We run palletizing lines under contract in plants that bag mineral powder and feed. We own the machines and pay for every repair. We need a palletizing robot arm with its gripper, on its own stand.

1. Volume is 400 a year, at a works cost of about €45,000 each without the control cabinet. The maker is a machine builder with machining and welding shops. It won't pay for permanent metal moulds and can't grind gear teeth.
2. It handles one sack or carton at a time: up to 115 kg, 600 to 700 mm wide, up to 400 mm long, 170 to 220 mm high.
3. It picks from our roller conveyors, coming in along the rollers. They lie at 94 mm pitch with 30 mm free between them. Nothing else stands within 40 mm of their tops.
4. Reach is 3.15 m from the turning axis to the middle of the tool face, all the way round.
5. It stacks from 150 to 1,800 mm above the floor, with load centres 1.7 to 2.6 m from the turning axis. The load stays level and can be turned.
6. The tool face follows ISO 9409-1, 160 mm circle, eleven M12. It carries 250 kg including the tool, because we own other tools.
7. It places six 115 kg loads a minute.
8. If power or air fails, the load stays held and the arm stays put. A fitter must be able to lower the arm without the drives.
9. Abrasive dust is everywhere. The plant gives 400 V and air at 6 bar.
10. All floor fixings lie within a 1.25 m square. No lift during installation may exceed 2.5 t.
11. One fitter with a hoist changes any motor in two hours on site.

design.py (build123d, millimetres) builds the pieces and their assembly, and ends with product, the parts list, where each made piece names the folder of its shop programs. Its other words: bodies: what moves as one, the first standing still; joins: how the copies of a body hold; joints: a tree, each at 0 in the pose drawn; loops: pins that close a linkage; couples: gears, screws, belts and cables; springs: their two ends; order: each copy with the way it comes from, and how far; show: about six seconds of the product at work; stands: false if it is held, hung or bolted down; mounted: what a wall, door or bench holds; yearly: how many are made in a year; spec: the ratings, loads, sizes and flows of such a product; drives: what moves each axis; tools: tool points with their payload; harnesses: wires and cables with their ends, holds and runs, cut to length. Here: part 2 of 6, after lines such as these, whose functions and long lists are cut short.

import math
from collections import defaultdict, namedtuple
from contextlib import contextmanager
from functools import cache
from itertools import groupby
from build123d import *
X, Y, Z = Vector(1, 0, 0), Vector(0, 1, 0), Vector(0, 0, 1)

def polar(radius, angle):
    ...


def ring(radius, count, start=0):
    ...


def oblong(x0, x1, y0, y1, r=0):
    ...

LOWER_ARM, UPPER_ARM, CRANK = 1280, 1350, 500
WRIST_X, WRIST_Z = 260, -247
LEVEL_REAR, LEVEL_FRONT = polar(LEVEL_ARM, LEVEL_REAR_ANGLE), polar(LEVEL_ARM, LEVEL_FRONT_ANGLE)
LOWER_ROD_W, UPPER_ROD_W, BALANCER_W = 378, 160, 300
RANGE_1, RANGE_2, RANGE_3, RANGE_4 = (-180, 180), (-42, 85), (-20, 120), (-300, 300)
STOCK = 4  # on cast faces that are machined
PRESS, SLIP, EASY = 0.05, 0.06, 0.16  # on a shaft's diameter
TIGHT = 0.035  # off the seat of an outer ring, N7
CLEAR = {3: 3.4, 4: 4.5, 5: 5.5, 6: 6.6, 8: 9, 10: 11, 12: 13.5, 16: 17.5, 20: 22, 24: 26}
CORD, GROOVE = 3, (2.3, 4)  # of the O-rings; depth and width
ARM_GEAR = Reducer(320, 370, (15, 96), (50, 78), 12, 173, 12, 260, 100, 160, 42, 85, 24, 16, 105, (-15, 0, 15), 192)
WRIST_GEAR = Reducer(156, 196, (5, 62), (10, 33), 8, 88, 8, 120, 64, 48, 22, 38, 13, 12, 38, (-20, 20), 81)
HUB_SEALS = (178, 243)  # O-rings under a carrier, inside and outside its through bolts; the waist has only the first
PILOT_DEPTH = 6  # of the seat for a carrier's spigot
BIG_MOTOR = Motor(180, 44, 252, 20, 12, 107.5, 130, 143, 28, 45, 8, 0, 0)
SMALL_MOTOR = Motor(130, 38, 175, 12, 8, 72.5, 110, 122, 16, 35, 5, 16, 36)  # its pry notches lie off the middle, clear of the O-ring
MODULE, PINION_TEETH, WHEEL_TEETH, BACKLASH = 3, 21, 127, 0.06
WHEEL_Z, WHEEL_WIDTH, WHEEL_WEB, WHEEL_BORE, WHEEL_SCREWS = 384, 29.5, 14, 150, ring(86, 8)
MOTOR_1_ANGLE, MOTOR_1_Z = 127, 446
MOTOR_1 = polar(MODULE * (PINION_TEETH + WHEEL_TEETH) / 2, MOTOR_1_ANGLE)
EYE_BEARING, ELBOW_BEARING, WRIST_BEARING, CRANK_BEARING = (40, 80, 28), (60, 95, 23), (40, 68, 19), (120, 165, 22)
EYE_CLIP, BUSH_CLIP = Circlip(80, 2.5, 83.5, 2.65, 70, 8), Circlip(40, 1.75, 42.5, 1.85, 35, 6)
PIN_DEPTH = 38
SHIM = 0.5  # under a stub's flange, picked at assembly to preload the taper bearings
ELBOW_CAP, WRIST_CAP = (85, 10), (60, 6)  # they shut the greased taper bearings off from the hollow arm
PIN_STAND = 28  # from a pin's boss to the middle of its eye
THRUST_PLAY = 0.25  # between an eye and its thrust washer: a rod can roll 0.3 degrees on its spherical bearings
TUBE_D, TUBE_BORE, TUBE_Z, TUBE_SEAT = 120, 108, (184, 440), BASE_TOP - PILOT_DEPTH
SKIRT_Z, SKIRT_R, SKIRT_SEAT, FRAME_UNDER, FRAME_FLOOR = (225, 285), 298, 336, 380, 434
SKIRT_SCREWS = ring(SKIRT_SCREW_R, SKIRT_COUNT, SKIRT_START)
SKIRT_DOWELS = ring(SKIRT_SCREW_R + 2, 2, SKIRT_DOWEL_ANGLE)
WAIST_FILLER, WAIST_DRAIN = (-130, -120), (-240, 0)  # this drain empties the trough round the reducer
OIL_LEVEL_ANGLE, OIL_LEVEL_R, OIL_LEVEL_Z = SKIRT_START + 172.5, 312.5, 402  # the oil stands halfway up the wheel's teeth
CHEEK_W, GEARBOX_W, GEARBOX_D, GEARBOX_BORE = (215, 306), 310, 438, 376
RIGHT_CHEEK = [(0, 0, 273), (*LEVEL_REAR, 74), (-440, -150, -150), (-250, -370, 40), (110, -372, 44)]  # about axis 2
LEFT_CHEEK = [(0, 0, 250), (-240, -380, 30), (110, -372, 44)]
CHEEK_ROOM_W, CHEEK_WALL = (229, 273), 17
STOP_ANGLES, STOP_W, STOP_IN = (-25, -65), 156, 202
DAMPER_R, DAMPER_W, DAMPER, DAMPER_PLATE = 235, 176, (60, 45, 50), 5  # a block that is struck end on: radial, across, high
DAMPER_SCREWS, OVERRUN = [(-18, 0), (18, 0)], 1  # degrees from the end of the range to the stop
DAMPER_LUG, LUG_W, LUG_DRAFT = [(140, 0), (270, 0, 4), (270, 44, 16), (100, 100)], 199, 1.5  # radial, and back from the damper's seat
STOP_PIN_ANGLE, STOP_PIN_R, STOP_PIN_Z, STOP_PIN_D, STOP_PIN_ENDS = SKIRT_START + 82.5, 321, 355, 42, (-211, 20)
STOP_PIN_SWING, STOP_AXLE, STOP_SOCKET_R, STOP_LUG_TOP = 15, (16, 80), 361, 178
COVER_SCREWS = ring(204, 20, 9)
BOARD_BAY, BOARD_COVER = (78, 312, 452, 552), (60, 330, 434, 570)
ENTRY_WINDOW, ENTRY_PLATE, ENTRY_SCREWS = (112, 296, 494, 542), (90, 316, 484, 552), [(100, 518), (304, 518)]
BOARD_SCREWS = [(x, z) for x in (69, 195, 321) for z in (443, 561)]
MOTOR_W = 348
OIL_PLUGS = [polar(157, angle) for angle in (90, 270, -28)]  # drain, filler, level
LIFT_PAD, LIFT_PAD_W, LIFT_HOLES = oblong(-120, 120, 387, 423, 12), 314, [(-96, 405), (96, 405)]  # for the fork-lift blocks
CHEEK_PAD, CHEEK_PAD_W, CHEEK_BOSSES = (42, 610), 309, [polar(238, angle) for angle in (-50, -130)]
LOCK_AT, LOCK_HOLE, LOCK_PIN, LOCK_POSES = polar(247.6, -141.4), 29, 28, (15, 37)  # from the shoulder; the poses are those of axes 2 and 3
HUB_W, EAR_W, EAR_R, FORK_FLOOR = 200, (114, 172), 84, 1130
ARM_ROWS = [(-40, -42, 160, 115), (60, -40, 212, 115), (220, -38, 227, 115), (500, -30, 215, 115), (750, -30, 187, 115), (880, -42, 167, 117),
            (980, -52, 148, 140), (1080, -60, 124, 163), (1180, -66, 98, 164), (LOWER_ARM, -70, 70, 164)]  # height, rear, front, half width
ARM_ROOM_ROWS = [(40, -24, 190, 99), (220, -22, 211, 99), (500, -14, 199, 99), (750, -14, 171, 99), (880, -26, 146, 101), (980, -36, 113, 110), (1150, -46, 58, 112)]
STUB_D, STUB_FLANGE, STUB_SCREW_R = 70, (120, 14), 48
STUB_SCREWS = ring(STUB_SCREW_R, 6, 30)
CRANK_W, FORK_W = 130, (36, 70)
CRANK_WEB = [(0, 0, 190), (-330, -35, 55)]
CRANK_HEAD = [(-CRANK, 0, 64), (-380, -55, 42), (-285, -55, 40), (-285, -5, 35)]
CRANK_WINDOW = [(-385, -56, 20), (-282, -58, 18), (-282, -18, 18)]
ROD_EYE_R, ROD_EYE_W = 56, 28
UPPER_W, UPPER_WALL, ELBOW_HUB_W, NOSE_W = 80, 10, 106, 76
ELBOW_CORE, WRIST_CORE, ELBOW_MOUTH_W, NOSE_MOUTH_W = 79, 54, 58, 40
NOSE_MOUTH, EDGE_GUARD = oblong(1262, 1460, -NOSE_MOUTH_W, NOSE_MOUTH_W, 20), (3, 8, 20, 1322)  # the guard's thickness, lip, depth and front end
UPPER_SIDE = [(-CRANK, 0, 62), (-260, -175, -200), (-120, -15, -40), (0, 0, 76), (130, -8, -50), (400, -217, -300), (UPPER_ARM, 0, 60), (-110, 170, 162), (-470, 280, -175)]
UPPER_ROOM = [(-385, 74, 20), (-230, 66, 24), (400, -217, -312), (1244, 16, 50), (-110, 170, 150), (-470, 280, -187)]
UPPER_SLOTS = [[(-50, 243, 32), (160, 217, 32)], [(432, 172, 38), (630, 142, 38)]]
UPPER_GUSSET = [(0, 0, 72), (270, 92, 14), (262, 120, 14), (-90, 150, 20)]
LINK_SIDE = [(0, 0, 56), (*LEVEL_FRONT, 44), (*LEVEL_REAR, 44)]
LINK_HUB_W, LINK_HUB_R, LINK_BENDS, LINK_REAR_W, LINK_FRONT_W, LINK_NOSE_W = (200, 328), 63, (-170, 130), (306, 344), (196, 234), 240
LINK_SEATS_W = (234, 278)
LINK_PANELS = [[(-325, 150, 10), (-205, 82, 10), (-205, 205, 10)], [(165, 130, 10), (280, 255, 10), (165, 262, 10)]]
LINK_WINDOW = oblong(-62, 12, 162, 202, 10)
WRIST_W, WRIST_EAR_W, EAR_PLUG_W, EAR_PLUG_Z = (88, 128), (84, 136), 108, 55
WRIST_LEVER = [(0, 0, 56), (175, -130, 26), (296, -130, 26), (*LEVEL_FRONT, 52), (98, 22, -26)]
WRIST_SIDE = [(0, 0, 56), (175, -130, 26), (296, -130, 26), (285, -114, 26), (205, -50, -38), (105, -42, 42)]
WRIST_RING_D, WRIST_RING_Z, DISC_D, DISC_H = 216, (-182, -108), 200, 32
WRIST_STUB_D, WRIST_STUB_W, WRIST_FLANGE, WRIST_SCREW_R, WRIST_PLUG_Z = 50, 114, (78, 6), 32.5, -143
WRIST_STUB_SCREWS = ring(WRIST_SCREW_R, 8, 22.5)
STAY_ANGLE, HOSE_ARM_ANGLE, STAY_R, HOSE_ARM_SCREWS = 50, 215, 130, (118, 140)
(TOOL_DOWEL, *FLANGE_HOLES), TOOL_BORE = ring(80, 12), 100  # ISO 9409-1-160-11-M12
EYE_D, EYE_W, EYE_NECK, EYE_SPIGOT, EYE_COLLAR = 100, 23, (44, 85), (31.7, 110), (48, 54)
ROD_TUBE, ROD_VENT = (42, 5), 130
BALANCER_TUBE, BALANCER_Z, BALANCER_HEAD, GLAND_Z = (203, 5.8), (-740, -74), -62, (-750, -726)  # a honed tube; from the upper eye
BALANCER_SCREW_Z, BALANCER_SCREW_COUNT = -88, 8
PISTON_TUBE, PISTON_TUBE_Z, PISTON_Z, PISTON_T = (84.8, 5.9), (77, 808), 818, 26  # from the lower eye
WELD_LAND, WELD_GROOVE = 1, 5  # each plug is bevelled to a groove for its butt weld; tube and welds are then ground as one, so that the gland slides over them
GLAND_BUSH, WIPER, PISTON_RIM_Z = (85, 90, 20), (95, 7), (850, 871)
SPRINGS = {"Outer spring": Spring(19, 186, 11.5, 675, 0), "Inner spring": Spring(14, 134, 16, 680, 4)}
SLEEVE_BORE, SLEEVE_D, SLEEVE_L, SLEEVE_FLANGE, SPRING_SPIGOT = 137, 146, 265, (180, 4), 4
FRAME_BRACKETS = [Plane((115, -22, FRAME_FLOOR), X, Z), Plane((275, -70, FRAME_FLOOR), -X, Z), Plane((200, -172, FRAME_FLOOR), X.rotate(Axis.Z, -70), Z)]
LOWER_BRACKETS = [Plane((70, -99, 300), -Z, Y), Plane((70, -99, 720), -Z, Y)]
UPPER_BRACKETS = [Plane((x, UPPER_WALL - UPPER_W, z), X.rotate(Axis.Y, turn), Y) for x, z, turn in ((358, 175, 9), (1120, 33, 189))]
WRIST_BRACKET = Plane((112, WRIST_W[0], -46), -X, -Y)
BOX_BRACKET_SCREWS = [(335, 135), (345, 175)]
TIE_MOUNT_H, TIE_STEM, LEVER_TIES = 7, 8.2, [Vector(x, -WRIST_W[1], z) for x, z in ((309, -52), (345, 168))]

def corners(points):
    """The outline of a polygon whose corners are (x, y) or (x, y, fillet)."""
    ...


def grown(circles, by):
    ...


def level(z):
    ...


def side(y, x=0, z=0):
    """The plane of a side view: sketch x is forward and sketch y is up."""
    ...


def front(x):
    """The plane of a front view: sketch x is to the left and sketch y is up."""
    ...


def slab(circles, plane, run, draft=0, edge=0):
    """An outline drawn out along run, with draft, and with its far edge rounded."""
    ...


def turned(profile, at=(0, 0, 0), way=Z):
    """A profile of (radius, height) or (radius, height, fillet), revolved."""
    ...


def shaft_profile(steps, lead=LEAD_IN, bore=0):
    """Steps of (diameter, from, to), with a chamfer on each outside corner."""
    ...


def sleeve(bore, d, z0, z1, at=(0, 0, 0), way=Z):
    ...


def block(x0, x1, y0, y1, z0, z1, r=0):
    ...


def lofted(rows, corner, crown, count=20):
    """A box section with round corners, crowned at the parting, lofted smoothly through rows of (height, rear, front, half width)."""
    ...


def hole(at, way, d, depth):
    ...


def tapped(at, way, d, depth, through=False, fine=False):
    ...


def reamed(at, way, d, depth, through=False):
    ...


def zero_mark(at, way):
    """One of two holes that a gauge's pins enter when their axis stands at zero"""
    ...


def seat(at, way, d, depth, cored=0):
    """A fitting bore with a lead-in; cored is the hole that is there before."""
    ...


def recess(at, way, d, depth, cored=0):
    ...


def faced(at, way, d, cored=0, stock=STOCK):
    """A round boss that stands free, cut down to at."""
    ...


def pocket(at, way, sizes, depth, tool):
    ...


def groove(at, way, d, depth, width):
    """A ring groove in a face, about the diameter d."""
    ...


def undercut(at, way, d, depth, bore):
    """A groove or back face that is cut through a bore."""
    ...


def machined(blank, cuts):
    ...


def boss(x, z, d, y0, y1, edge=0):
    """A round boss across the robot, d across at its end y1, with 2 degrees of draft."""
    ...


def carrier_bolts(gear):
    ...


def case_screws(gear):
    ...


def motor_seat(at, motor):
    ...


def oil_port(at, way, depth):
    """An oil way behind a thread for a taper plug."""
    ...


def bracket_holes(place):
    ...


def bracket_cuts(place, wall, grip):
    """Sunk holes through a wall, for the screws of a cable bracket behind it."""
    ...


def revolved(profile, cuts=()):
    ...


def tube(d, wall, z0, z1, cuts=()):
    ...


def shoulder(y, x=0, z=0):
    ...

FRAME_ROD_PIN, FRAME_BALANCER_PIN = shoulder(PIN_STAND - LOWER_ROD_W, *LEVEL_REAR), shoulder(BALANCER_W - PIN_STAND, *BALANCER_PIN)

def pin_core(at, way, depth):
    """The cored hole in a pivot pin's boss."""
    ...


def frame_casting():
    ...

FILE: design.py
def gearbox_cuts(s):
    step = HUB_W + ARM_GEAR.flange_z[0]
    return [
        faced(shoulder(s * GEARBOX_W), Y * s, GEARBOX_D + 4, 370),
        seat(shoulder(s * GEARBOX_W), Y * s, GEARBOX_BORE, GEARBOX_W - step - STOCK, 368),
        recess(shoulder(s * (step + STOCK)), Y * s, GEARBOX_BORE - 2, STOCK, 314),
        seat(shoulder(s * step), Y * s, ARM_GEAR.body, step - CHEEK_W[0] + 1, 314),
        *[tapped(shoulder(s * step, x, z), Y * s, 12, 20) for x, z in case_screws(ARM_GEAR)],
        *[tapped(shoulder(s * GEARBOX_W, x, z), Y * s, 12, 26) for x, z in COVER_SCREWS],
    ]


def pin_cuts(at, way, d, back):
    """The boss and bore of a pressed pivot pin, and the hole for its screw, which comes from y = back."""
    return [recess(at + way * STOCK, way, d, STOCK, 30), seat(at, way, EYE_BEARING[0], PIN_DEPTH), hole(at - way * PIN_DEPTH, way, CLEAR[10], abs(back - at.Y) - PIN_DEPTH)]


FRAME_CUTS = [
    faced((0, 0, FRAME_UNDER), -Z, 2 * SKIRT_R + 4, 510),
    recess((*MOTOR_1, FRAME_UNDER), -Z, 76, 37, 50),  # room for the pinion, which leaves a cut land inside the O-ring
    *[tapped((x, y, FRAME_UNDER), -Z, 16, 30) for x, y in SKIRT_SCREWS],
    *[reamed((x, y, FRAME_UNDER), -Z, 12, 16) for x, y in SKIRT_DOWELS],
    pocket((*MOTOR_1, MOTOR_1_Z + STOCK), Z, (208, 208), STOCK, 20),
    *motor_seat((*MOTOR_1, MOTOR_1_Z), BIG_MOTOR),
    seat((0, 0, FRAME_FLOOR), Z, 150, 12, 124),
    recess((*WAIST_FILLER, FRAME_FLOOR), Z, 28, 2), tapped((*WAIST_FILLER, FRAME_FLOOR - 2), Z, 16, 14, True, fine=True),
    *gearbox_cuts(1), *gearbox_cuts(-1),
    *pin_cuts(FRAME_ROD_PIN, -Y, 76, -CHEEK_ROOM_W[1]), *pin_cuts(FRAME_BALANCER_PIN, Y, 70, CHEEK_W[0]),
    pocket((sum(BOARD_COVER[:2]) / 2, GEARBOX_W + STOCK, sum(BOARD_COVER[2:]) / 2), Y, (290, 156), STOCK, 20),
    *[tapped((x, GEARBOX_W, z), Y, 6, 14) for x, z in BOARD_SCREWS],
    *[tapped(at, Z, 6, 8) for place in FRAME_BRACKETS for at in bracket_holes(place)],
]
LEVEL_WAY = X.rotate(Axis.Z, OIL_LEVEL_ANGLE)
OIL_LEVEL = LEVEL_WAY * OIL_LEVEL_R + Z * OIL_LEVEL_Z
FRAME_HOLES = [*oil_port(OIL_LEVEL, LEVEL_WAY, 60), *[tapped((x, CHEEK_ROOM_W[0], z), Y, 6, CHEEK_ROOM_W[0] - CHEEK_W[0], True) for x, z in ENTRY_SCREWS],
               *[tapped((x, s * LIFT_PAD_W, z), Y * s, 16, 24) for x, z in LIFT_HOLES for s in (1, -1)],
               *[hole(shoulder(s * CHEEK_W[1], *LOCK_AT), Y * s, LOCK_HOLE, CHEEK_W[1] - CHEEK_W[0] + 1) for s in (1, -1)],
               tapped((CHEEK_PAD[0], -CHEEK_PAD_W, CHEEK_PAD[1]), -Y, 12, 20), *[tapped(shoulder(-CHEEK_PAD_W, *at), -Y, 10, 16) for at in CHEEK_BOSSES],
               *[zero_mark(shoulder(s * (CHEEK_W[0] + 9), cheek[0][2]), X) for s, cheek in ((1, LEFT_CHEEK), (-1, RIGHT_CHEEK))]]


def make_frame():
    return machined(frame_casting(), FRAME_CUTS + FRAME_HOLES)


# ================================================================ gearbox cover, about its own axis, with z = 0 on the cheek
COVER_RIM, COVER_FACE, COVER_TOP = 18, 30, MOTOR_W - GEARBOX_W


@cache
def gearbox_cover_casting():
    r, top = GEARBOX_D / 2, COVER_TOP + STOCK
    return turned([(45, 9), (168, 9, 5), (171, -8), (GEARBOX_BORE / 2 + 2, -8), (GEARBOX_BORE / 2 + 2.5, -3), (r - 1, -3), (r, 9), (r - 1, COVER_RIM + 2, 3), (188, COVER_RIM + 2, 3),
                   (184, COVER_FACE + 2, 5), (132, COVER_FACE + 2, 4), (130, top), (47, top)])


GEARBOX_COVER_CUTS = [
    groove((0, 0, -8), -Z, GEARBOX_BORE - EASY + 38, 8, 38),
    groove((0, 0, 0), -Z, GEARBOX_BORE + 10, *GROOVE),
    faced((0, 0, COVER_TOP), Z, 264, 90),
    *motor_seat((0, 0, COVER_TOP), BIG_MOTOR),
    *[recess((x, y, COVER_RIM + 2), Z, 24, 2) for x, y in COVER_SCREWS],
    *[hole((x, y, COVER_RIM), Z, CLEAR[12], COVER_RIM) for x, y in COVER_SCREWS],
    *[recess((x, y, COVER_FACE + 2), Z, 28, 2) for x, y in OIL_PLUGS],
    *[tapped((x, y, COVER_FACE), Z, 16, COVER_FACE - 7, True, fine=True) for x, y in OIL_PLUGS],
]


def make_gearbox_cover():
    return machined(gearbox_cover_casting(), GEARBOX_COVER_CUTS)


# ================================================================ lower arm, upright, about axis 2
def lower_arm_rooms():
    """The hollow, the mouth at the foot, and the fork with its step and scoop."""
    scoop = Plane((176, 0, 870), Y, Vector(1, 0, 0.36))
    return [lofted(ARM_ROOM_ROWS, 16, 6),
            slab(corners([(-90, -260), (90, -260), (90, 96, 50), (-90, 96, 50)]), front(-260), X * 540), block(-260, -42, -90, 90, 0, 220, 12),
            slab(corners([(-EAR_W[0], FORK_FLOOR, 14), (EAR_W[0], FORK_FLOOR, 14), (EAR_W[0], 1420), (-EAR_W[0], 1420)]), front(-140), X * 320),
            slab(oblong(-EAR_W[0], EAR_W[0], FORK_FLOOR - 22, FORK_FLOOR + 40, 14), front(20), X * 110),
            slab(corners([(-70, 0, 60), (70, 0, 60), (108, 300), (-108, 300)]), scoop, scoop.z_dir * 70)]


def damper_ways(span):
    """At each end of an axis' range: the radius along which its damper meets the stop, and the way back from there."""
    angles = (STOP_ANGLES[0] + span[1] + OVERRUN, 90), (STOP_ANGLES[1] + span[0] - OVERRUN, -90)
    return [(X.rotate(Axis.Y, -angle), X.rotate(Axis.Y, -angle - turn)) for angle, turn in angles]


def damper_lugs(span, s, root):
    """Two buttresses on a hub, each behind its damper."""
    outlines = [[(*side(0).to_local_coords(out * r + back * (DAMPER[2] + behind)).to_tuple()[:2], *rest) for r, behind, *rest in DAMPER_LUG] for out, back in damper_ways(span)]
    return [slab(corners(outline), side(s * root), Y * s * (LUG_W - root), LUG_DRAFT) for outline in outlines]


def damper_seats(span, s, root):
    lean = math.tan(math.radians(LUG_DRAFT))
    return [Plane(out * DAMPER_R + Y * s * DAMPER_W + back * (DAMPER[2] + lean * (DAMPER_W - root)), out, Y * s * lean - back) for out, back in damper_ways(span)]


ARM_LUGS, CRANK_LUGS = (RANGE_2, 1, 121), (RANGE_3, -1, CRANK_W)


@cache
def lower_arm_casting():
    with BuildPart() as arm:
        for s in (1, -1):
            add(boss(0, 0, 380, 0, s * 122, 14))
            add(boss(0, LOWER_ARM, 2 * EAR_R - 10, 0, s * 168, 8))
            add(boss(0, LOWER_ARM, 130, s * 160, s * (EAR_W[1] + STOCK)))
        add(turned([(0, 120), (168, 120), (166, 172, 5), (150, 174, 5), (148, HUB_W + STOCK), (0, HUB_W + STOCK)], way=Y))
        add(boss(0, 0, 140, -120, -130))
        add(boss(0, 0, CRANK_BEARING[0] + 6, -128, -CRANK_W - CRANK_BEARING[2]))
        add(damper_lugs(*ARM_LUGS))
        add(lofted(ARM_ROWS, 30, 10))
        add(lower_arm_rooms(), mode=Mode.SUBTRACT)
        add([turned([(0, 80), (120, 80), (120, 116), (146, 124, 6), (144, 154, 12), (68, 154), (68, HUB_W + STOCK), (0, HUB_W + STOCK)], way=Y),
             sleeve(0, 84, 80, 160, way=-Y), sleeve(0, STUB_D - 8, -200, 200, (0, 0, LOWER_ARM), Y)], mode=Mode.SUBTRACT)
    return arm.part


def damper_holes(lugs):
    return [tapped(place.from_local_coords(at), place.z_dir, 6, 14) for place in damper_seats(*lugs) for at in DAMPER_SCREWS]


def lock_hole(s, pose):
    """In the lug behind a damper, for the locking pin."""
    return recess(Vector(LOCK_AT[0], s * LUG_W, LOCK_AT[1]).rotate(Axis.Y, -pose), Y * s, LOCK_HOLE, 35)


def hub_cuts(s, d):
    """Where a shoulder reducer's carrier is screwed on."""
    return [faced((0, s * HUB_W, 0), Y * s, d, 136), seat((0, s * HUB_W, 0), Y * s, ARM_GEAR.pilot, PILOT_DEPTH, 136),
            *[tapped((x, s * HUB_W, z), Y * s, 16, 34) for x, z in carrier_bolts(ARM_GEAR)],
            *[groove((0, s * HUB_W, 0), Y * s, d, *GROOVE) for d in HUB_SEALS]]


LOWER_ARM_CUTS = [
    *hub_cuts(1, 300), *[cut for place in LOWER_BRACKETS for cut in bracket_cuts(place, 16, 10)],
    groove((0, -CRANK_W - CRANK_BEARING[2], 0), -Y, CRANK_BEARING[0] + 0.015 + 20, CRANK_BEARING[2], 20),  # k6
    *[cut for s in (1, -1) for cut in (
        faced((0, s * EAR_W[1], LOWER_ARM), Y * s, 134, 62),
        seat((0, s * EAR_W[1], LOWER_ARM), Y * s, STUB_D, EAR_W[1] - EAR_W[0] + 1, STUB_D - 8),
        *[tapped((x, s * EAR_W[1], LOWER_ARM + z), Y * s, 10, 24) for x, z in STUB_SCREWS])],
]
LOWER_ARM_HOLES = [*damper_holes(ARM_LUGS), lock_hole(1, LOCK_POSES[0]), zero_mark((168, 140, 0), X)]


def make_lower_arm():
    return machined(lower_arm_casting(), LOWER_ARM_CUTS + LOWER_ARM_HOLES)


# ================================================================ crank, level, about axis 3
def crank_rooms():
    """The fork for the drive rod, and the step beside it."""
    gap = FORK_W[0] + 2
    return [slab(corners([(-620, -130), (-450, -130), (-432, -30, 20), (-220, 36), (-220, 120), (-620, 120)]), side(-gap), Y * 2 * gap),
            slab(corners([(-620, -68), (-620, -CRANK_W), (-388, -CRANK_W), (-440, -68, 20)]), level(-130), Z * 250)]


def fork_bosses(x):
    return [sleeve(0, 62, FORK_W[0] - 2, FORK_W[1] + STOCK, (x, 0, 0), Y * s) for s in (1, -1)]


def fork_cuts(x):
    """The ears of a drive rod's fork: faced outside and inside, and bored."""
    return [cut for s in (1, -1) for cut in (
        recess((x, s * (FORK_W[1] + 12), 0), Y * s, 66, 12),
        seat((x, s * FORK_W[1], 0), Y * s, EYE_BEARING[0], FORK_W[1] - FORK_W[0] + 3),
        undercut((x, s * FORK_W[0], 0), Y * s, 63, 4, EYE_BEARING[0]))]


@cache
def crank_casting():
    with BuildPart() as crank:
        add(slab(CRANK_HEAD, side(-CRANK_W), Y * (CRANK_W + 68), 1.5, 10))
        for room in crank_rooms():
            add(room, mode=Mode.SUBTRACT)
        add(slab(CRANK_WEB, side(-CRANK_W), Y * -50, 4, 16))
        add(boss(0, 0, 280, -170, -HUB_W - STOCK))
        add(fork_bosses(-CRANK))
        add(damper_lugs(*CRANK_LUGS))
        add([turned([(0, CRANK_W), (79, CRANK_W), (78, CRANK_W + 19), (68, CRANK_W + 19), (68, HUB_W + STOCK), (0, HUB_W + STOCK)], way=-Y),
             turned([(100, CRANK_W), (168, CRANK_W), (164, CRANK_W + 24, 10), (104, CRANK_W + 24, 10)], way=-Y),
             slab(CRANK_WINDOW, side(-200), Y * 300), sleeve(0, 32, -80, 80, (-CRANK, 0, 0), Y)], mode=Mode.SUBTRACT)
    return crank.part


# The bearing's outer ring floats in its seat, 2 short of the floor: the two reducers locate arm and crank.
CRANK_CUTS = [*hub_cuts(-1, 284), seat((0, -CRANK_W, 0), Y, CRANK_BEARING[1] + 0.02, CRANK_BEARING[2] + 2, 136), *fork_cuts(-CRANK)]
CRANK_HOLES = [*damper_holes(CRANK_LUGS), lock_hole(-1, LOCK_POSES[1]), zero_mark((CRANK_WEB[0][2], -CRANK_W - 12, 0), X)]


def make_crank():
    return machined(crank_casting(), CRANK_CUTS + CRANK_HOLES)


# ================================================================ drive rod, upright, about its lower eye
@cache
def drive_rod_casting():
    with BuildPart() as rod:
        for s in (1, -1):
            add(slab([(0, 20, 40), (0, LOWER_ARM - 20, 40)], side(0), Y * s * 26, 3, 5))
            add(slab([(0, 110, 27), (0, LOWER_ARM - 110, 27)], side(s * 26), Y * s * -19, 12, 6), mode=Mode.SUBTRACT)
            add([boss(0, z, 2 * ROD_EYE_R - 2, 0, s * (ROD_EYE_W + STOCK)) for z in (0, LOWER_ARM)])
        add([boss(0, z, 72, s * (ROD_EYE_W + STOCK), 0) for z in (0, LOWER_ARM) for s in (1, -1)], mode=Mode.SUBTRACT)
    return rod.part


DRIVE_ROD_CUTS = [cut for z in (0, LOWER_ARM) for cut in (
    faced((0, ROD_EYE_W, z), Y, 116, 72), faced((0, -ROD_EYE_W, z), -Y, 116, 72),
    seat((0, -ROD_EYE_W, z), -Y, EYE_BEARING[1] - TIGHT, ROD_EYE_W + EYE_BEARING[2] / 2, 72),
    undercut((0, -EYE_BEARING[2] / 2 - EYE_CLIP.width, z), -Y, EYE_CLIP.groove, EYE_CLIP.width, EYE_CLIP.bore))]


def make_drive_rod():
    return machined(drive_rod_casting(), DRIVE_ROD_CUTS)


# ================================================================ upper arm, level, about the elbow
def upper_arm_rooms():
    """The hollow, its mouths at the elbow and at the wrist, a hand hole below, and the fork at the tail."""
    inside, gap = UPPER_W - UPPER_WALL, FORK_W[0] + 2
    return [slab(UPPER_ROOM, side(0), Y * inside, 5, 10) + slab(UPPER_ROOM, side(0), Y * -inside, 5, 10),
            block(-170, 230, -ELBOW_MOUTH_W, ELBOW_MOUTH_W, -130, 130, 25),
            slab(NOSE_MOUTH, level(-100), Z * 290),
            block(1040, 1225, -52, 52, -100, 40, 32),
            slab(corners([(-620, -120), (-300, -120), (-300, 22), (-420, 40, 20), (-440, 140), (-620, 140)]), side(-gap), Y * 2 * gap)]


@cache
def upper_arm_casting():
    with BuildPart() as arm:
        for s in (1, -1):
            add(slab(UPPER_SIDE, side(0), Y * s * UPPER_W, 5, 20))
            add(slab(UPPER_GUSSET, side(s * 50), Y * s * 42, 5, 8))
            add(boss(0, 0, 132, s * 60, s * (ELBOW_HUB_W + STOCK)))
            add(boss(UPPER_ARM, 0, 106, s * 40, s * (NOSE_W + STOCK + 1)))
            add([slab(slot, side(s * (UPPER_W + 1)), Y * s * -20, 4) for slot in UPPER_SLOTS], mode=Mode.SUBTRACT)
        for room in upper_arm_rooms():
            add(room, mode=Mode.SUBTRACT)
        add(fork_bosses(-CRANK))
        add([sleeve(0, d, -120, 120, (x, 0, 0), Y) for x, d in ((-CRANK, 32), (0, ELBOW_CORE), (UPPER_ARM, WRIST_CORE))], mode=Mode.SUBTRACT)
    return arm.part


ELBOW_SEAT_W, WRIST_SEAT_W = 72, 47
UPPER_ARM_CUTS = [*fork_cuts(-CRANK), pocket(UPPER_BRACKETS[1].origin - Y * UPPER_WALL, -Y, (30, 66), 1.5, 20),
                  *[cut for place in UPPER_BRACKETS for cut in bracket_cuts(place, UPPER_WALL, 6)], *[cut for s in (1, -1) for cut in (
    faced((0, s * ELBOW_HUB_W, 0), Y * s, 136, ELBOW_CORE),
    seat((0, s * ELBOW_HUB_W, 0), Y * s, ELBOW_BEARING[1] - TIGHT, ELBOW_HUB_W - ELBOW_SEAT_W, ELBOW_CORE),
    seat((0, s * ELBOW_SEAT_W, 0), Y * s, ELBOW_CAP[0], ELBOW_SEAT_W - ELBOW_MOUTH_W + 1, ELBOW_CORE),
    recess((UPPER_ARM, s * (NOSE_W + STOCK + 1), 0), Y * s, 112, STOCK + 1, WRIST_CORE),
    seat((UPPER_ARM, s * NOSE_W, 0), Y * s, WRIST_BEARING[1] - TIGHT, NOSE_W - WRIST_SEAT_W, WRIST_CORE),
    seat((UPPER_ARM, s * WRIST_SEAT_W, 0), Y * s, WRIST_CAP[0], WRIST_SEAT_W - NOSE_MOUTH_W + 1, WRIST_CORE))]]


def make_upper_arm():
    return machined(upper_arm_casting(), UPPER_ARM_CUTS)


# ================================================================ elbow link, about the elbow
LINK_REAR_PIN, LINK_FRONT_PIN = Vector(LEVEL_REAR[0], PIN_STAND - LOWER_ROD_W, LEVEL_REAR[1]), Vector(LEVEL_FRONT[0], -UPPER_ROD_W - PIN_STAND, LEVEL_FRONT[1])


def link_plan(rear_w, front_w):
    return [(-520, -rear_w), (LINK_BENDS[0], -rear_w), (LINK_BENDS[1], -front_w), (460, -front_w)]


@cache
def elbow_link_casting():
    plan = link_plan(LINK_REAR_W[1], LINK_FRONT_W[1]) + link_plan(LINK_REAR_W[0], LINK_FRONT_W[0])[::-1]
    with BuildPart() as link:
        add(slab(grown(LINK_SIDE, 2), side(-LINK_FRONT_W[0]), Y * -160, 1.5))
        add(slab(corners(plan), level(-100), Z * 500), mode=Mode.INTERSECT)
        fillet([edge for face in link.faces() if face.normal_at().Y < -0.8 for edge in face.edges() if edge.bounding_box().size.X > 1], 7)
        for panel, (w0, w1) in zip(LINK_PANELS, (LINK_REAR_W, LINK_FRONT_W)):
            add(slab(grown(panel, 6), side(-w1), Y * 14, 15, 5), mode=Mode.SUBTRACT)
        add(slab(grown(LINK_WINDOW, 2), side(-330), Y * 120, 2), mode=Mode.SUBTRACT)
        add(boss(0, 0, 2 * LINK_HUB_R - 4, STOCK - LINK_HUB_W[0], -LINK_HUB_W[1] - STOCK))
        add(boss(*LEVEL_REAR, 70, 10 - LINK_REAR_W[1], PIN_STAND - LOWER_ROD_W - STOCK))
        add(boss(*LEVEL_FRONT, 84, -LINK_FRONT_W[0], STOCK - UPPER_ROD_W - PIN_STAND))
        add(boss(*LEVEL_FRONT, 96, -LINK_FRONT_W[0], -LINK_NOSE_W, 6))
        add([sleeve(0, 84, 150, 350, way=-Y), pin_core(LINK_REAR_PIN, -Y, PIN_DEPTH), pin_core(LINK_FRONT_PIN, Y, PIN_DEPTH)], mode=Mode.SUBTRACT)
    return link.part


ELBOW_LINK_CUTS = [
    faced((0, -LINK_HUB_W[1], 0), -Y, 126, 84), seat((0, -LINK_HUB_W[1], 0), -Y, ELBOW_BEARING[1] - TIGHT, LINK_HUB_W[1] - LINK_SEATS_W[1], 84),
    *pin_cuts(LINK_REAR_PIN, -Y, 74, -LINK_REAR_W[0]),
    recess((0, STOCK - LINK_HUB_W[0], 0), Y, 136, STOCK, 84), seat((0, -LINK_HUB_W[0], 0), Y, ELBOW_BEARING[1] - TIGHT, LINK_SEATS_W[0] - LINK_HUB_W[0], 84),
    *pin_cuts(LINK_FRONT_PIN, Y, 88, -LINK_NOSE_W),
]


def make_elbow_link():
    return machined(elbow_link_casting(), ELBOW_LINK_CUTS)


# ================================================================ wrist housing, about the wrist pivot
WRIST_OUTPUT, WRIST_PIN = WRIST_Z + DISC_H, Vector(LEVEL_FRONT[0], PIN_STAND - UPPER_ROD_W, LEVEL_FRONT[1])


@cache
def wrist_housing_casting():
    (inner, outer), (z0, z1), r = WRIST_W, WRIST_RING_Z, WRIST_RING_D / 2
    with BuildPart() as housing:
        add(slab(WRIST_LEVER, side(-inner), Y * (inner - outer), 4, 12))
        add(slab(WRIST_SIDE, side(inner), Y * (outer - inner), 4, 12))
        add(slab([(188, -102, 16), (275, -102, 16), (312, 172, 18), (178, -22, 16)], side(-outer), Y * 12, 25, 5), mode=Mode.SUBTRACT)
        for angle, reach in ((STAY_ANGLE, STAY_R), (HOSE_ARM_ANGLE, HOSE_ARM_SCREWS[1])):
            add(slab([(*polar(95, angle), 13), (*polar(reach, angle), 13)], Plane((WRIST_X, 0, z0 - STOCK)), Z * 36))
        add(slab(corners([(135, -124, 6), (170, -149, 12), (290, -149, 8), (290, -126, 8), (176, -126, 12), (148, -106, 6)]), side(-inner - 4), Y * (2 * inner + 8)))
        add(turned([(0, z0 - STOCK), (r, z0 - STOCK), (r, z1 - 4, 8), (r - 14, z1 - 2), (r - 15, z1 + STOCK), (0, z1 + STOCK)], (WRIST_X, 0, 0)))
        add(boss(*LEVEL_FRONT, 72, 10 - outer, PIN_STAND - UPPER_ROD_W - STOCK))
        for s in (1, -1):
            add(boss(0, 0, 100, s * (inner + 10), s * (WRIST_EAR_W[1] + STOCK)))
            add(sleeve(0, 76, WRIST_EAR_W[0], inner + 2, way=Y * s))
            add(boss(0, 0, 72, s * (WRIST_EAR_W[1] + STOCK), s * (WRIST_STUB_W + 3)), mode=Mode.SUBTRACT)
        add(turned([(0, z0 - STOCK), (75, z0 - STOCK), (75, z1 - 25, 5), (45, z1 - 25), (45, z1 + STOCK), (0, z1 + STOCK)], (WRIST_X, 0, 0)), mode=Mode.SUBTRACT)
        add([sleeve(0, 42, -150, 150, way=Y), pin_core(WRIST_PIN, -Y, PIN_DEPTH)], mode=Mode.SUBTRACT)
    return housing.part

WRIST_HOUSING_CUTS = [
    *[cut for s in (1, -1) for cut in (
        faced((0, s * WRIST_EAR_W[1], 0), Y * s, 104, 72),
        seat((0, s * WRIST_EAR_W[1], 0), Y * s, EYE_BEARING[1], WRIST_EAR_W[1] - WRIST_STUB_W, 42),
        seat((0, s * WRIST_STUB_W, 0), Y * s, WRIST_STUB_D, WRIST_STUB_W - WRIST_EAR_W[0] + 1, 42),
        *[tapped((x, s * WRIST_STUB_W, z), Y * s, 6, 21) for x, z in WRIST_STUB_SCREWS])],
    *bracket_cuts(WRIST_BRACKET, WRIST_W[1] - WRIST_W[0], 24),
    *[tapped((x, -WRIST_W[0], z), Y, 8, 18) for x, z in BOX_BRACKET_SCREWS],
    *pin_cuts(WRIST_PIN, -Y, 76, -WRIST_W[0]), *[recess(at, -Y, TIE_STEM - 0.08, 8) for at in LEVER_TIES],
    faced((WRIST_X, 0, WRIST_RING_Z[0]), -Z, 2 * HOSE_ARM_SCREWS[1] + 28, 150),
    *[tapped(Vector(WRIST_X, 0, WRIST_RING_Z[0]) + polar(r, angle), -Z, 8, 18) for r, angle in ((STAY_R, STAY_ANGLE), *((r, HOSE_ARM_ANGLE) for r in HOSE_ARM_SCREWS))],
    seat((WRIST_X, 0, WRIST_RING_Z[0]), -Z, WRIST_GEAR.body, 32, 150),
    *[tapped((WRIST_X + x, y, WRIST_RING_Z[0]), -Z, 8, 20) for x, y in case_screws(WRIST_GEAR)],
    pocket((WRIST_X, 0, WRIST_RING_Z[1] + STOCK), Z, (210, 134), STOCK, 20),
    *motor_seat((WRIST_X, 0, WRIST_RING_Z[1]), SMALL_MOTOR),
]
WRIST_PLUGS = [(Vector(WRIST_X, 0, WRIST_PLUG_Z) + way * WRIST_RING_D / 2, way) for way in (X.rotate(Axis.Z, a) for a in (-12, 12))]  # filler; level and vent
EAR_PLUGS = [(Vector(0, s * EAR_PLUG_W, EAR_PLUG_Z), Z) for s in (1, -1)]  # they shut the threads for lifting eyes
WRIST_HOLES = [*[cut for at, way in WRIST_PLUGS for cut in (tapped(at, way, 10, 11, fine=True), hole(at, way, 6, 38))], *[tapped(at, way, 10, 11, fine=True)._replace(point=118) for at, way in EAR_PLUGS],
               zero_mark((WRIST_X + WRIST_RING_D / 2, 0, WRIST_RING_Z[0] + 10), X)]


def make_wrist_housing():
    return machined(wrist_housing_casting(), WRIST_HOUSING_CUTS + WRIST_HOLES)


# ================================================================ waist gears and cable tube
def gear_sketch(teeth, z, past_tips=0):
    """Involute teeth of 20 degrees, the first on +x."""
    pitch_r, angle = MODULE * teeth / 2, math.radians(20)
    base_r, root_r, tip_r = pitch_r * math.cos(angle), pitch_r - 1.25 * MODULE, pitch_r + MODULE + past_tips
    unwound = lambda r: math.tan(a := math.acos(min(base_r / r, 1))) - a
    half = lambda r: math.degrees((math.pi * MODULE / 2 - BACKLASH) / (2 * pitch_r) + unwound(pitch_r) - unwound(r))
    radii = [root_r + (tip_r - root_r) * k / 7 for k in range(8)]
    edges = []
    for k in range(teeth):
        at = 360 * k / teeth
        edges += [Edge.make_spline([Vector(polar(r, at + s * half(r))) for r in radii[::-s]]) for s in (-1, 1)]
        edges.append(Edge.make_three_point_arc(*(polar(tip_r, at + s * half(tip_r)) for s in (-1, 0, 1))))
        edges.append(Edge.make_three_point_arc(*(polar(root_r, at + a) for a in (half(root_r), 180 / teeth, 360 / teeth - half(root_r)))))
    return level(z) * Face(Wire(edges))


WHEEL_CUTS = [recess((0, 0, WHEEL_WIDTH), Z, 204, WHEEL_WIDTH - WHEEL_WEB, WHEEL_BORE - 8), seat((0, 0, WHEEL_WEB), Z, WHEEL_BORE, WHEEL_WEB + 0.5, WHEEL_BORE - 8),
              *[hole((x, y, WHEEL_WEB), Z, CLEAR[8], WHEEL_WEB) for x, y in WHEEL_SCREWS]]
PINION_FACE, PINION_LENGTH, PINION_HUB, KEYWAY = WHEEL_WIDTH + 2, MOTOR_1_Z - 6 - (WHEEL_Z - 1), 50, BIG_MOTOR.shaft / 2 + 3.3  # DIN 6885
PINION_BLANK = shaft_profile([(MODULE * (PINION_TEETH + 2), 0, PINION_FACE), (PINION_HUB, PINION_FACE, PINION_LENGTH)], bore=BIG_MOTOR.shaft)


def make_waist_wheel():
    with BuildPart() as wheel:
        extrude(gear_sketch(WHEEL_TEETH, 0), WHEEL_WIDTH, dir=Z)
    return machined(wheel.part, WHEEL_CUTS)


def make_waist_pinion():
    with BuildPart() as pinion:
        add(revolved(PINION_BLANK))
        extrude(gear_sketch(PINION_TEETH, -1, 0.5), PINION_LENGTH + 2, dir=Z, mode=Mode.INTERSECT)
        add(block(0, KEYWAY, -BIG_MOTOR.key / 2, BIG_MOTOR.key / 2, 0, PINION_LENGTH), mode=Mode.SUBTRACT)
    return pinion.part


CABLE_TUBE = shaft_profile([(TUBE_D + 0.08, TUBE_Z[0], TUBE_SEAT), (TUBE_D - SLIP, TUBE_SEAT + 2, TUBE_Z[1])], 1.5, TUBE_BORE)
# A slippery bell mouth on the tube's rim, over which the harness swings.
CABLE_MOUTH = [(TUBE_BORE / 2 + r, TUBE_Z[1] + z) for r, z in ((-1, -20), (0.04, -19), (0.04, 0), (14, 0), (14, 7), (12, 9), (6, 9), (1, 7), (-3, 3), (-5, -2), (-5, -16), (-3, -20))]


def make_cable_tube():
    return revolved(CABLE_TUBE)


def make_cable_mouth():
    return revolved(CABLE_MOUTH)


# ================================================================ shafts, pins and caps
def journal(bearing):
    return bearing[0] + 0.025  # m6


def countersunk(d, height):
    """A washer for an M10 screw of ISO 10642."""
    return [(5.5, 0), (d / 2, 0), (d / 2, height - 1), (d / 2 - 1, height), (11.2, height), (5.5, height - 5.7)]


PIN_END, WASHER_H, SHOULDER_D = PIN_STAND + EYE_BEARING[2] / 2, 8, 52
PIVOT_PIN = shaft_profile([(EYE_BEARING[0] + PRESS, 2 - PIN_DEPTH, 0), (SHOULDER_D, 0, PIN_STAND - EYE_BEARING[2] / 2), (journal(EYE_BEARING), PIN_STAND - EYE_BEARING[2] / 2, PIN_END - 0.5)])
PIN_THREADS = [tapped((0, 0, PIN_END - 0.5), Z, 10, 22), tapped((0, 0, 2 - PIN_DEPTH), -Z, 10, 20)]
STOP_PIN_HOLE = hole((STOP_PIN_D / 2, 0, 0), X, STOP_AXLE[0] + 0.5, STOP_PIN_D)
LOCK_PIN_CUTS = [recess((LOCK_PIN / 2, 0, 0), X, 18, 4), recess((-LOCK_PIN / 2, 0, 0), -X, 34, 1), hole((LOCK_PIN / 2 - 4, 0, 0), X, CLEAR[10], LOCK_PIN)]  # for the screw that keeps it
END_WASHER = countersunk(SHOULDER_D, WASHER_H)
CAP_RIM = [(35, -9), (39.2, -9), (40.03, -8.2), (40.03, 0), (44, 0), (44, 3), (43, 4)]
EYE_CAP, PIVOT_CAP = [*CAP_RIM, (26, 4), (24, 7), (0, 7), (0, 1.5), (35, 1.5)], [*CAP_RIM, (0, 4), (0, 0), (35, 0)]
PRY_NOTCHES = [recess((x, y, 4), Z, 16, 4.5) for x, y in ring(49, 3, 30)]
EYE_WASHER = shaft_profile([(EYE_D - 4, 0, PIN_STAND - EYE_W - THRUST_PLAY)], 0.5, SHOULDER_D + 0.2)
FORK_WASHER = shaft_profile([(2 * ROD_EYE_R - 8, ROD_EYE_W + THRUST_PLAY, FORK_W[0] - 0.1)], 0.5, SHOULDER_D + 0.2)
ROD_SHAFT = shaft_profile([(EYE_BEARING[0] - 0.02, 0.5 - 2 * FORK_W[1], 0), (58, 0, 6)])
ROD_SHAFT_THREAD = tapped((0, 0, 0.5 - 2 * FORK_W[1]), -Z, 10, 22)
ROD_SPACER = shaft_profile([(SHOULDER_D, EYE_BEARING[2] / 2, FORK_W[0] - 0.1)], 0.5, EYE_BEARING[0] + 0.2)

# A stub slides through its cone (g6), so that two jacking screws can draw it for another shim.
STUB_FIT, WRIST_STUB_FIT, ELBOW_CONE_FIT, WRIST_CONE_FIT = STUB_D - 0.03, WRIST_STUB_D - 0.03, ELBOW_BEARING[0] - 0.015, WRIST_BEARING[0] - 0.015
STUB_W = EAR_W[1] + SHIM
STUB_SHOULDER = ELBOW_SEAT_W + ELBOW_BEARING[2] - STUB_W
STUB_ROOT = [(ELBOW_CONE_FIT, STUB_SHOULDER - ELBOW_BEARING[2] - 1, STUB_SHOULDER), (STUB_FIT, STUB_SHOULDER, 0), (STUB_FLANGE[0], 0, STUB_FLANGE[1])]
LINK_BEARINGS_Z = (LINK_SEATS_W[0] - ELBOW_BEARING[2] - STUB_W, LINK_SEATS_W[1] + ELBOW_BEARING[2] - STUB_W)
NUT_H = 17  # GUK 11
NUT_THREAD = (55, 2, LINK_BEARINGS_Z[1] - 2, LINK_BEARINGS_Z[1] + NUT_H + 3)
LINK_SHAFT = shaft_profile([*STUB_ROOT, (STUB_FIT, STUB_FLANGE[1], LINK_BEARINGS_Z[0]), (journal(ELBOW_BEARING), LINK_BEARINGS_Z[0], LINK_BEARINGS_Z[1] - 5),
                            (NUT_THREAD[0], LINK_BEARINGS_Z[1] - 5, NUT_THREAD[3])])
BALANCER_BOSS, BALANCER_SEAT = BALANCER_W - STUB_W - PIN_STAND, BALANCER_W - STUB_W - EYE_BEARING[2] / 2
BALANCER_SHAFT = shaft_profile([*STUB_ROOT, (STUB_D, STUB_FLANGE[1], BALANCER_BOSS), (SHOULDER_D, BALANCER_BOSS, BALANCER_SEAT), (journal(EYE_BEARING), BALANCER_SEAT, BALANCER_SEAT + EYE_BEARING[2] - 0.5)])
BALANCER_SHAFT_THREAD = tapped((0, 0, BALANCER_SEAT + EYE_BEARING[2] - 0.5), Z, 10, 22)
STUB_HOLES = [*[hole((x, y, STUB_FLANGE[1]), Z, CLEAR[10], STUB_FLANGE[1]) for x, y in STUB_SCREWS], *[tapped((x, y, STUB_FLANGE[1]), Z, 8, STUB_FLANGE[1], True) for x, y in ring(STUB_SCREW_R, 2)]]
WRIST_SHOULDER = WRIST_SEAT_W + WRIST_BEARING[2] - SHIM - WRIST_STUB_W
WRIST_SHAFT = shaft_profile([(WRIST_CONE_FIT, WRIST_SHOULDER - WRIST_BEARING[2] - 1, WRIST_SHOULDER), (WRIST_STUB_FIT, WRIST_SHOULDER, 0), (WRIST_FLANGE[0], 0, WRIST_FLANGE[1])])
WRIST_SHAFT_HOLES = [*[hole((x, y, WRIST_FLANGE[1]), Z, CLEAR[6], WRIST_FLANGE[1]) for x, y in WRIST_STUB_SCREWS],
                     *[tapped((x, y, WRIST_FLANGE[1]), Z, 6, WRIST_FLANGE[1], True) for x, y in ring(WRIST_SCREW_R, 2)]]
DISC_RIM, DISC_SEAT = 22, 19
TURNING_DISC = [(TOOL_BORE / 2, 8), (TOOL_BORE / 2, 1), (TOOL_BORE / 2 + 1, 0), (DISC_D / 2 - 1, 0), (DISC_D / 2, 1), (DISC_D / 2, DISC_RIM - 1), (DISC_D / 2 - 1, DISC_RIM), (60, DISC_RIM),
                (60, DISC_H), (WRIST_GEAR.pilot / 2 + 1, DISC_H), (WRIST_GEAR.pilot / 2, DISC_H - 1), (WRIST_GEAR.pilot / 2, DISC_H - 6), (12.5, DISC_H - 6), (12.5, 8)]
DISC_CUTS = [*[recess((x, y, 8), -Z, 20, DISC_SEAT - 8) for x, y in carrier_bolts(WRIST_GEAR)], *[hole((x, y, DISC_SEAT), -Z, CLEAR[12], DISC_H - DISC_SEAT) for x, y in carrier_bolts(WRIST_GEAR)],
             *[tapped((x, y, 0), -Z, 12, DISC_RIM, True) for x, y in FLANGE_HOLES], reamed((*TOOL_DOWEL, 0), -Z, 12, 14)]
DISC_MARK = zero_mark((DISC_D / 2, 0, DISC_RIM / 2), X)


def make_pivot_pin():
    return revolved(PIVOT_PIN, PIN_THREADS)


def make_stop_pin():
    return tube(STOP_PIN_D, STOP_PIN_D / 2, *STOP_PIN_ENDS, [STOP_PIN_HOLE])


def make_locking_pin():
    return revolved(shaft_profile([(LOCK_PIN, -20, 170)], 2), LOCK_PIN_CUTS)


def make_end_washer():
    return revolved(END_WASHER)


def make_eye_cap():
    return revolved(EYE_CAP, PRY_NOTCHES)


def make_pivot_cap():
    return revolved(PIVOT_CAP)


def make_eye_thrust_washer():
    return revolved(EYE_WASHER)


def make_rod_thrust_washer():
    return revolved(FORK_WASHER)


def make_rod_shaft():
    return revolved(ROD_SHAFT, [ROD_SHAFT_THREAD])


def make_rod_spacer():
    return revolved(ROD_SPACER)


def make_link_shaft():
    return revolved(LINK_SHAFT, STUB_HOLES)


def make_balancer_shaft():
    return revolved(BALANCER_SHAFT, [*STUB_HOLES, BALANCER_SHAFT_THREAD])


def make_wrist_shaft():
    return revolved(WRIST_SHAFT, WRIST_SHAFT_HOLES)


def make_elbow_shim():
    return machined(make_ring(STUB_D + 0.5, STUB_FLANGE[0], SHIM), through(STUB_SCREWS, CLEAR[10], SHIM))


def make_wrist_shim():
    return machined(make_ring(WRIST_STUB_D + 0.5, WRIST_FLANGE[0], SHIM), through(WRIST_STUB_SCREWS, CLEAR[6], SHIM))


def make_turning_disc():
    return revolved(TURNING_DISC, [*DISC_CUTS, DISC_MARK])


# ================================================================ levelling rods
@cache
def rod_eye_casting():
    with BuildPart() as eye:
        add([boss(0, 0, EYE_D - 2, 0, s * (EYE_W + STOCK)) for s in (1, -1)])
        neck, spigot = EYE_COLLAR[0] / 2, EYE_SPIGOT[0] / 2 + 2.5
        add(turned([(0, 40), (neck, 40), (neck, EYE_NECK[1] + 2), (spigot, EYE_NECK[1] + 3), (spigot, EYE_SPIGOT[1] - 4), (0, EYE_SPIGOT[1] - 2)]))
        add([boss(0, 0, 68, s * (EYE_W + STOCK), 0) for s in (1, -1)], mode=Mode.SUBTRACT)
    return eye.part


ROD_EYE_CUTS = [faced((0, -EYE_W, 0), -Y, EYE_D + 12, 68),
                *[groove(Z * EYE_SPIGOT[1], Z, d + 16, EYE_SPIGOT[1] - z, 16) for d, z in ((EYE_NECK[0], EYE_COLLAR[1]), (EYE_SPIGOT[0], EYE_NECK[1]))]]
# The seats and thrust faces of both eyes of a rod are cut in one fixture after welding, which gives it its length.
WELDED_EYE_CUTS = [seat((0, -EYE_W, 0), -Y, EYE_BEARING[1] - TIGHT, EYE_W + EYE_BEARING[2] / 2, 68), faced((0, EYE_W, 0), Y, EYE_D + 12, 68)]


def make_rod_eye():
    return machined(rod_eye_casting(), ROD_EYE_CUTS + WELDED_EYE_CUTS)


def rod_vent(length):
    """It lets the air out while the second eye is welded in."""
    return hole((0, -ROD_TUBE[0] / 2, length - ROD_VENT), -Y, 4, ROD_TUBE[1] + 1)


def make_lower_rod_tube():
    return tube(*ROD_TUBE, EYE_NECK[1], LOWER_ARM - EYE_NECK[1], [rod_vent(LOWER_ARM)])


def make_upper_rod_tube():
    return tube(*ROD_TUBE, EYE_NECK[1], UPPER_ARM - EYE_NECK[1], [rod_vent(UPPER_ARM)])


# ================================================================ balancer
def eye_socket(mouth, way):
    """The stepped hole that takes a rod eye's shank, from its mouth on; way is 1 if the shank points up."""
    neck, spigot = EYE_NECK[0] / 2 + 0.15, EYE_SPIGOT[0] / 2 + 0.15
    return [(neck, mouth), (neck, way * EYE_NECK[1]), (spigot, way * EYE_NECK[1]), (spigot, way * EYE_SPIGOT[1])]


BALANCER_R, BALANCER_IN = BALANCER_TUBE[0] / 2, BALANCER_TUBE[0] / 2 - BALANCER_TUBE[1] - 0.2
PISTON_R, PISTON_IN, BUSH_R = PISTON_TUBE[0] / 2, PISTON_TUBE[0] / 2 - PISTON_TUBE[1] - 0.2, GLAND_BUSH[1] / 2
GLAND_TOP, SLEEVE_SEAT = GLAND_Z[1] + SPRINGS["Inner spring"].step + SPRING_SPIGOT, GLAND_Z[1] - SLEEVE_FLANGE[1]
BUSH_Z = GLAND_TOP - GLAND_BUSH[2]
# (radius, height) of the steps that centre the springs by their bores; on the gland the first step centres the sleeve
SPRING_STEPS = [(spring.d / 2 - spring.wire - 1, spring.step + h) for spring in SPRINGS.values() for h in (0, SPRING_SPIGOT)]
GLAND_STEPS = [(SLEEVE_BORE / 2 - 0.1, -SLEEVE_FLANGE[1]), (SLEEVE_BORE / 2 - 0.1, SPRING_SPIGOT), *SPRING_STEPS[2:]]
BALANCER_WAYS = [Vector(way) for way in ring(1, BALANCER_SCREW_COUNT, 22.5)]
BALANCER_HOLES = [hole(way * BALANCER_R + Z * BALANCER_SCREW_Z, way, 10.5, BALANCER_TUBE[1] + 1) for way in BALANCER_WAYS]
BALANCER_LID = [*eye_socket(BALANCER_HEAD, -1), (36, -EYE_SPIGOT[1]), (36, -100), (BALANCER_IN - 1, -100), (BALANCER_IN, -99), (BALANCER_IN, BALANCER_Z[1]), (BALANCER_R, BALANCER_Z[1]),
                (BALANCER_R, BALANCER_HEAD - 4), (BALANCER_R - 4, BALANCER_HEAD)]
# The two holes through the lid take the jacks that hold the springs while the balancer is fitted, and then the filters through which the can breathes.
BREATHERS = ring(68, 2)
BALANCER_LID_HOLES = [*[tapped(way * BALANCER_IN + Z * BALANCER_SCREW_Z, way, 10, 22) for way in BALANCER_WAYS], *[tapped((x, y, BALANCER_HEAD), Z, 12, BALANCER_HEAD + 100, True) for x, y in BREATHERS]]
GLAND = [(WIPER[0] / 2 + 1, GLAND_Z[0]), (BALANCER_R - 5, GLAND_Z[0]), (BALANCER_R, GLAND_Z[0] + 5), (BALANCER_R, BALANCER_Z[0]), (BALANCER_IN, BALANCER_Z[0]), (BALANCER_IN, SLEEVE_SEAT - 1),
         (BALANCER_IN - 1, SLEEVE_SEAT), *[(r, GLAND_Z[1] + h) for r, h in GLAND_STEPS], (BUSH_R + 0.5, GLAND_TOP), (BUSH_R, GLAND_TOP - 0.5), (BUSH_R, BUSH_Z), (PISTON_R + 1, BUSH_Z),
         (PISTON_R + 1, GLAND_Z[0] + WIPER[1]), (WIPER[0] / 2, GLAND_Z[0] + WIPER[1]), (WIPER[0] / 2, GLAND_Z[0] + 1)]
WELD_ROOT = PISTON_IN + WELD_LAND
EYE_PLUG = [*eye_socket(62, 1), (PISTON_IN - 1, EYE_SPIGOT[1]), (PISTON_IN, EYE_SPIGOT[1] - 1), (PISTON_IN, PISTON_TUBE_Z[0]), (WELD_ROOT, PISTON_TUBE_Z[0]),
            (PISTON_R, PISTON_TUBE_Z[0] - WELD_GROOVE), (PISTON_R, 65), (PISTON_R - 3, 62)]
PLUG_BLANK = shaft_profile([(2 * PISTON_IN, PISTON_Z - 50, PISTON_TUBE_Z[1]), (2 * PISTON_R - 2, PISTON_TUBE_Z[1], PISTON_Z), (40 - SLIP, PISTON_Z, PISTON_Z + 5)])
PISTON_PLUG = [*PLUG_BLANK[:3], (WELD_ROOT, PISTON_TUBE_Z[1]), (PISTON_R - 1, PISTON_TUBE_Z[1] + WELD_GROOVE), *PLUG_BLANK[5:]]
# The outer spring stands on the sleeve's flange. The sleeve is bored from both ends.
GUIDE_SLEEVE = [*shaft_profile([(SLEEVE_FLANGE[0], -SLEEVE_FLANGE[1], 0)])[:4], (SLEEVE_D / 2, 0), (SLEEVE_D / 2, SLEEVE_L - 10), (SLEEVE_D / 2 - 1.5, SLEEVE_L), (SLEEVE_BORE / 2 + 1.5, SLEEVE_L),
                 (SLEEVE_BORE / 2, SLEEVE_L - 10), (SLEEVE_BORE / 2, SLEEVE_L / 2), (SLEEVE_BORE / 2 + 0.2, SLEEVE_L / 2 - 3), (SLEEVE_BORE / 2 + 0.2, 1 - SLEEVE_FLANGE[1]), (SLEEVE_BORE / 2 + 1.2, -SLEEVE_FLANGE[1])]
PISTON_THREAD = tapped((0, 0, PISTON_Z + 5), Z, 16, 38)
PISTON = [(21, PISTON_Z), (45, PISTON_Z), *[(r, PISTON_RIM_Z[0] - h) for r, h in [(45, SPRING_STEPS[-1][1]), *SPRING_STEPS[::-1]]], *shaft_profile([(2 * BALANCER_IN, *PISTON_RIM_Z)], 1)[:4],
          (38, PISTON_RIM_Z[1]), (38, PISTON_Z + PISTON_T), (CLEAR[16] / 2, PISTON_Z + PISTON_T), (CLEAR[16] / 2, PISTON_Z + 6), (20, PISTON_Z + 6), (20, PISTON_Z + 1)]
PISTON_VENTS = [hole((x, y, PISTON_RIM_Z[1]), Z, 10, PISTON_RIM_Z[1] - PISTON_RIM_Z[0] + SPRINGS["Inner spring"].step) for x, y in ring(67, 4, 45)]


def make_balancer_tube():
    return tube(*BALANCER_TUBE, *BALANCER_Z, BALANCER_HOLES)


def make_balancer_lid():
    return revolved(BALANCER_LID, BALANCER_LID_HOLES)


def make_balancer_gland():
    return revolved(GLAND)


def make_piston_tube():
    return tube(*PISTON_TUBE, *PISTON_TUBE_Z)
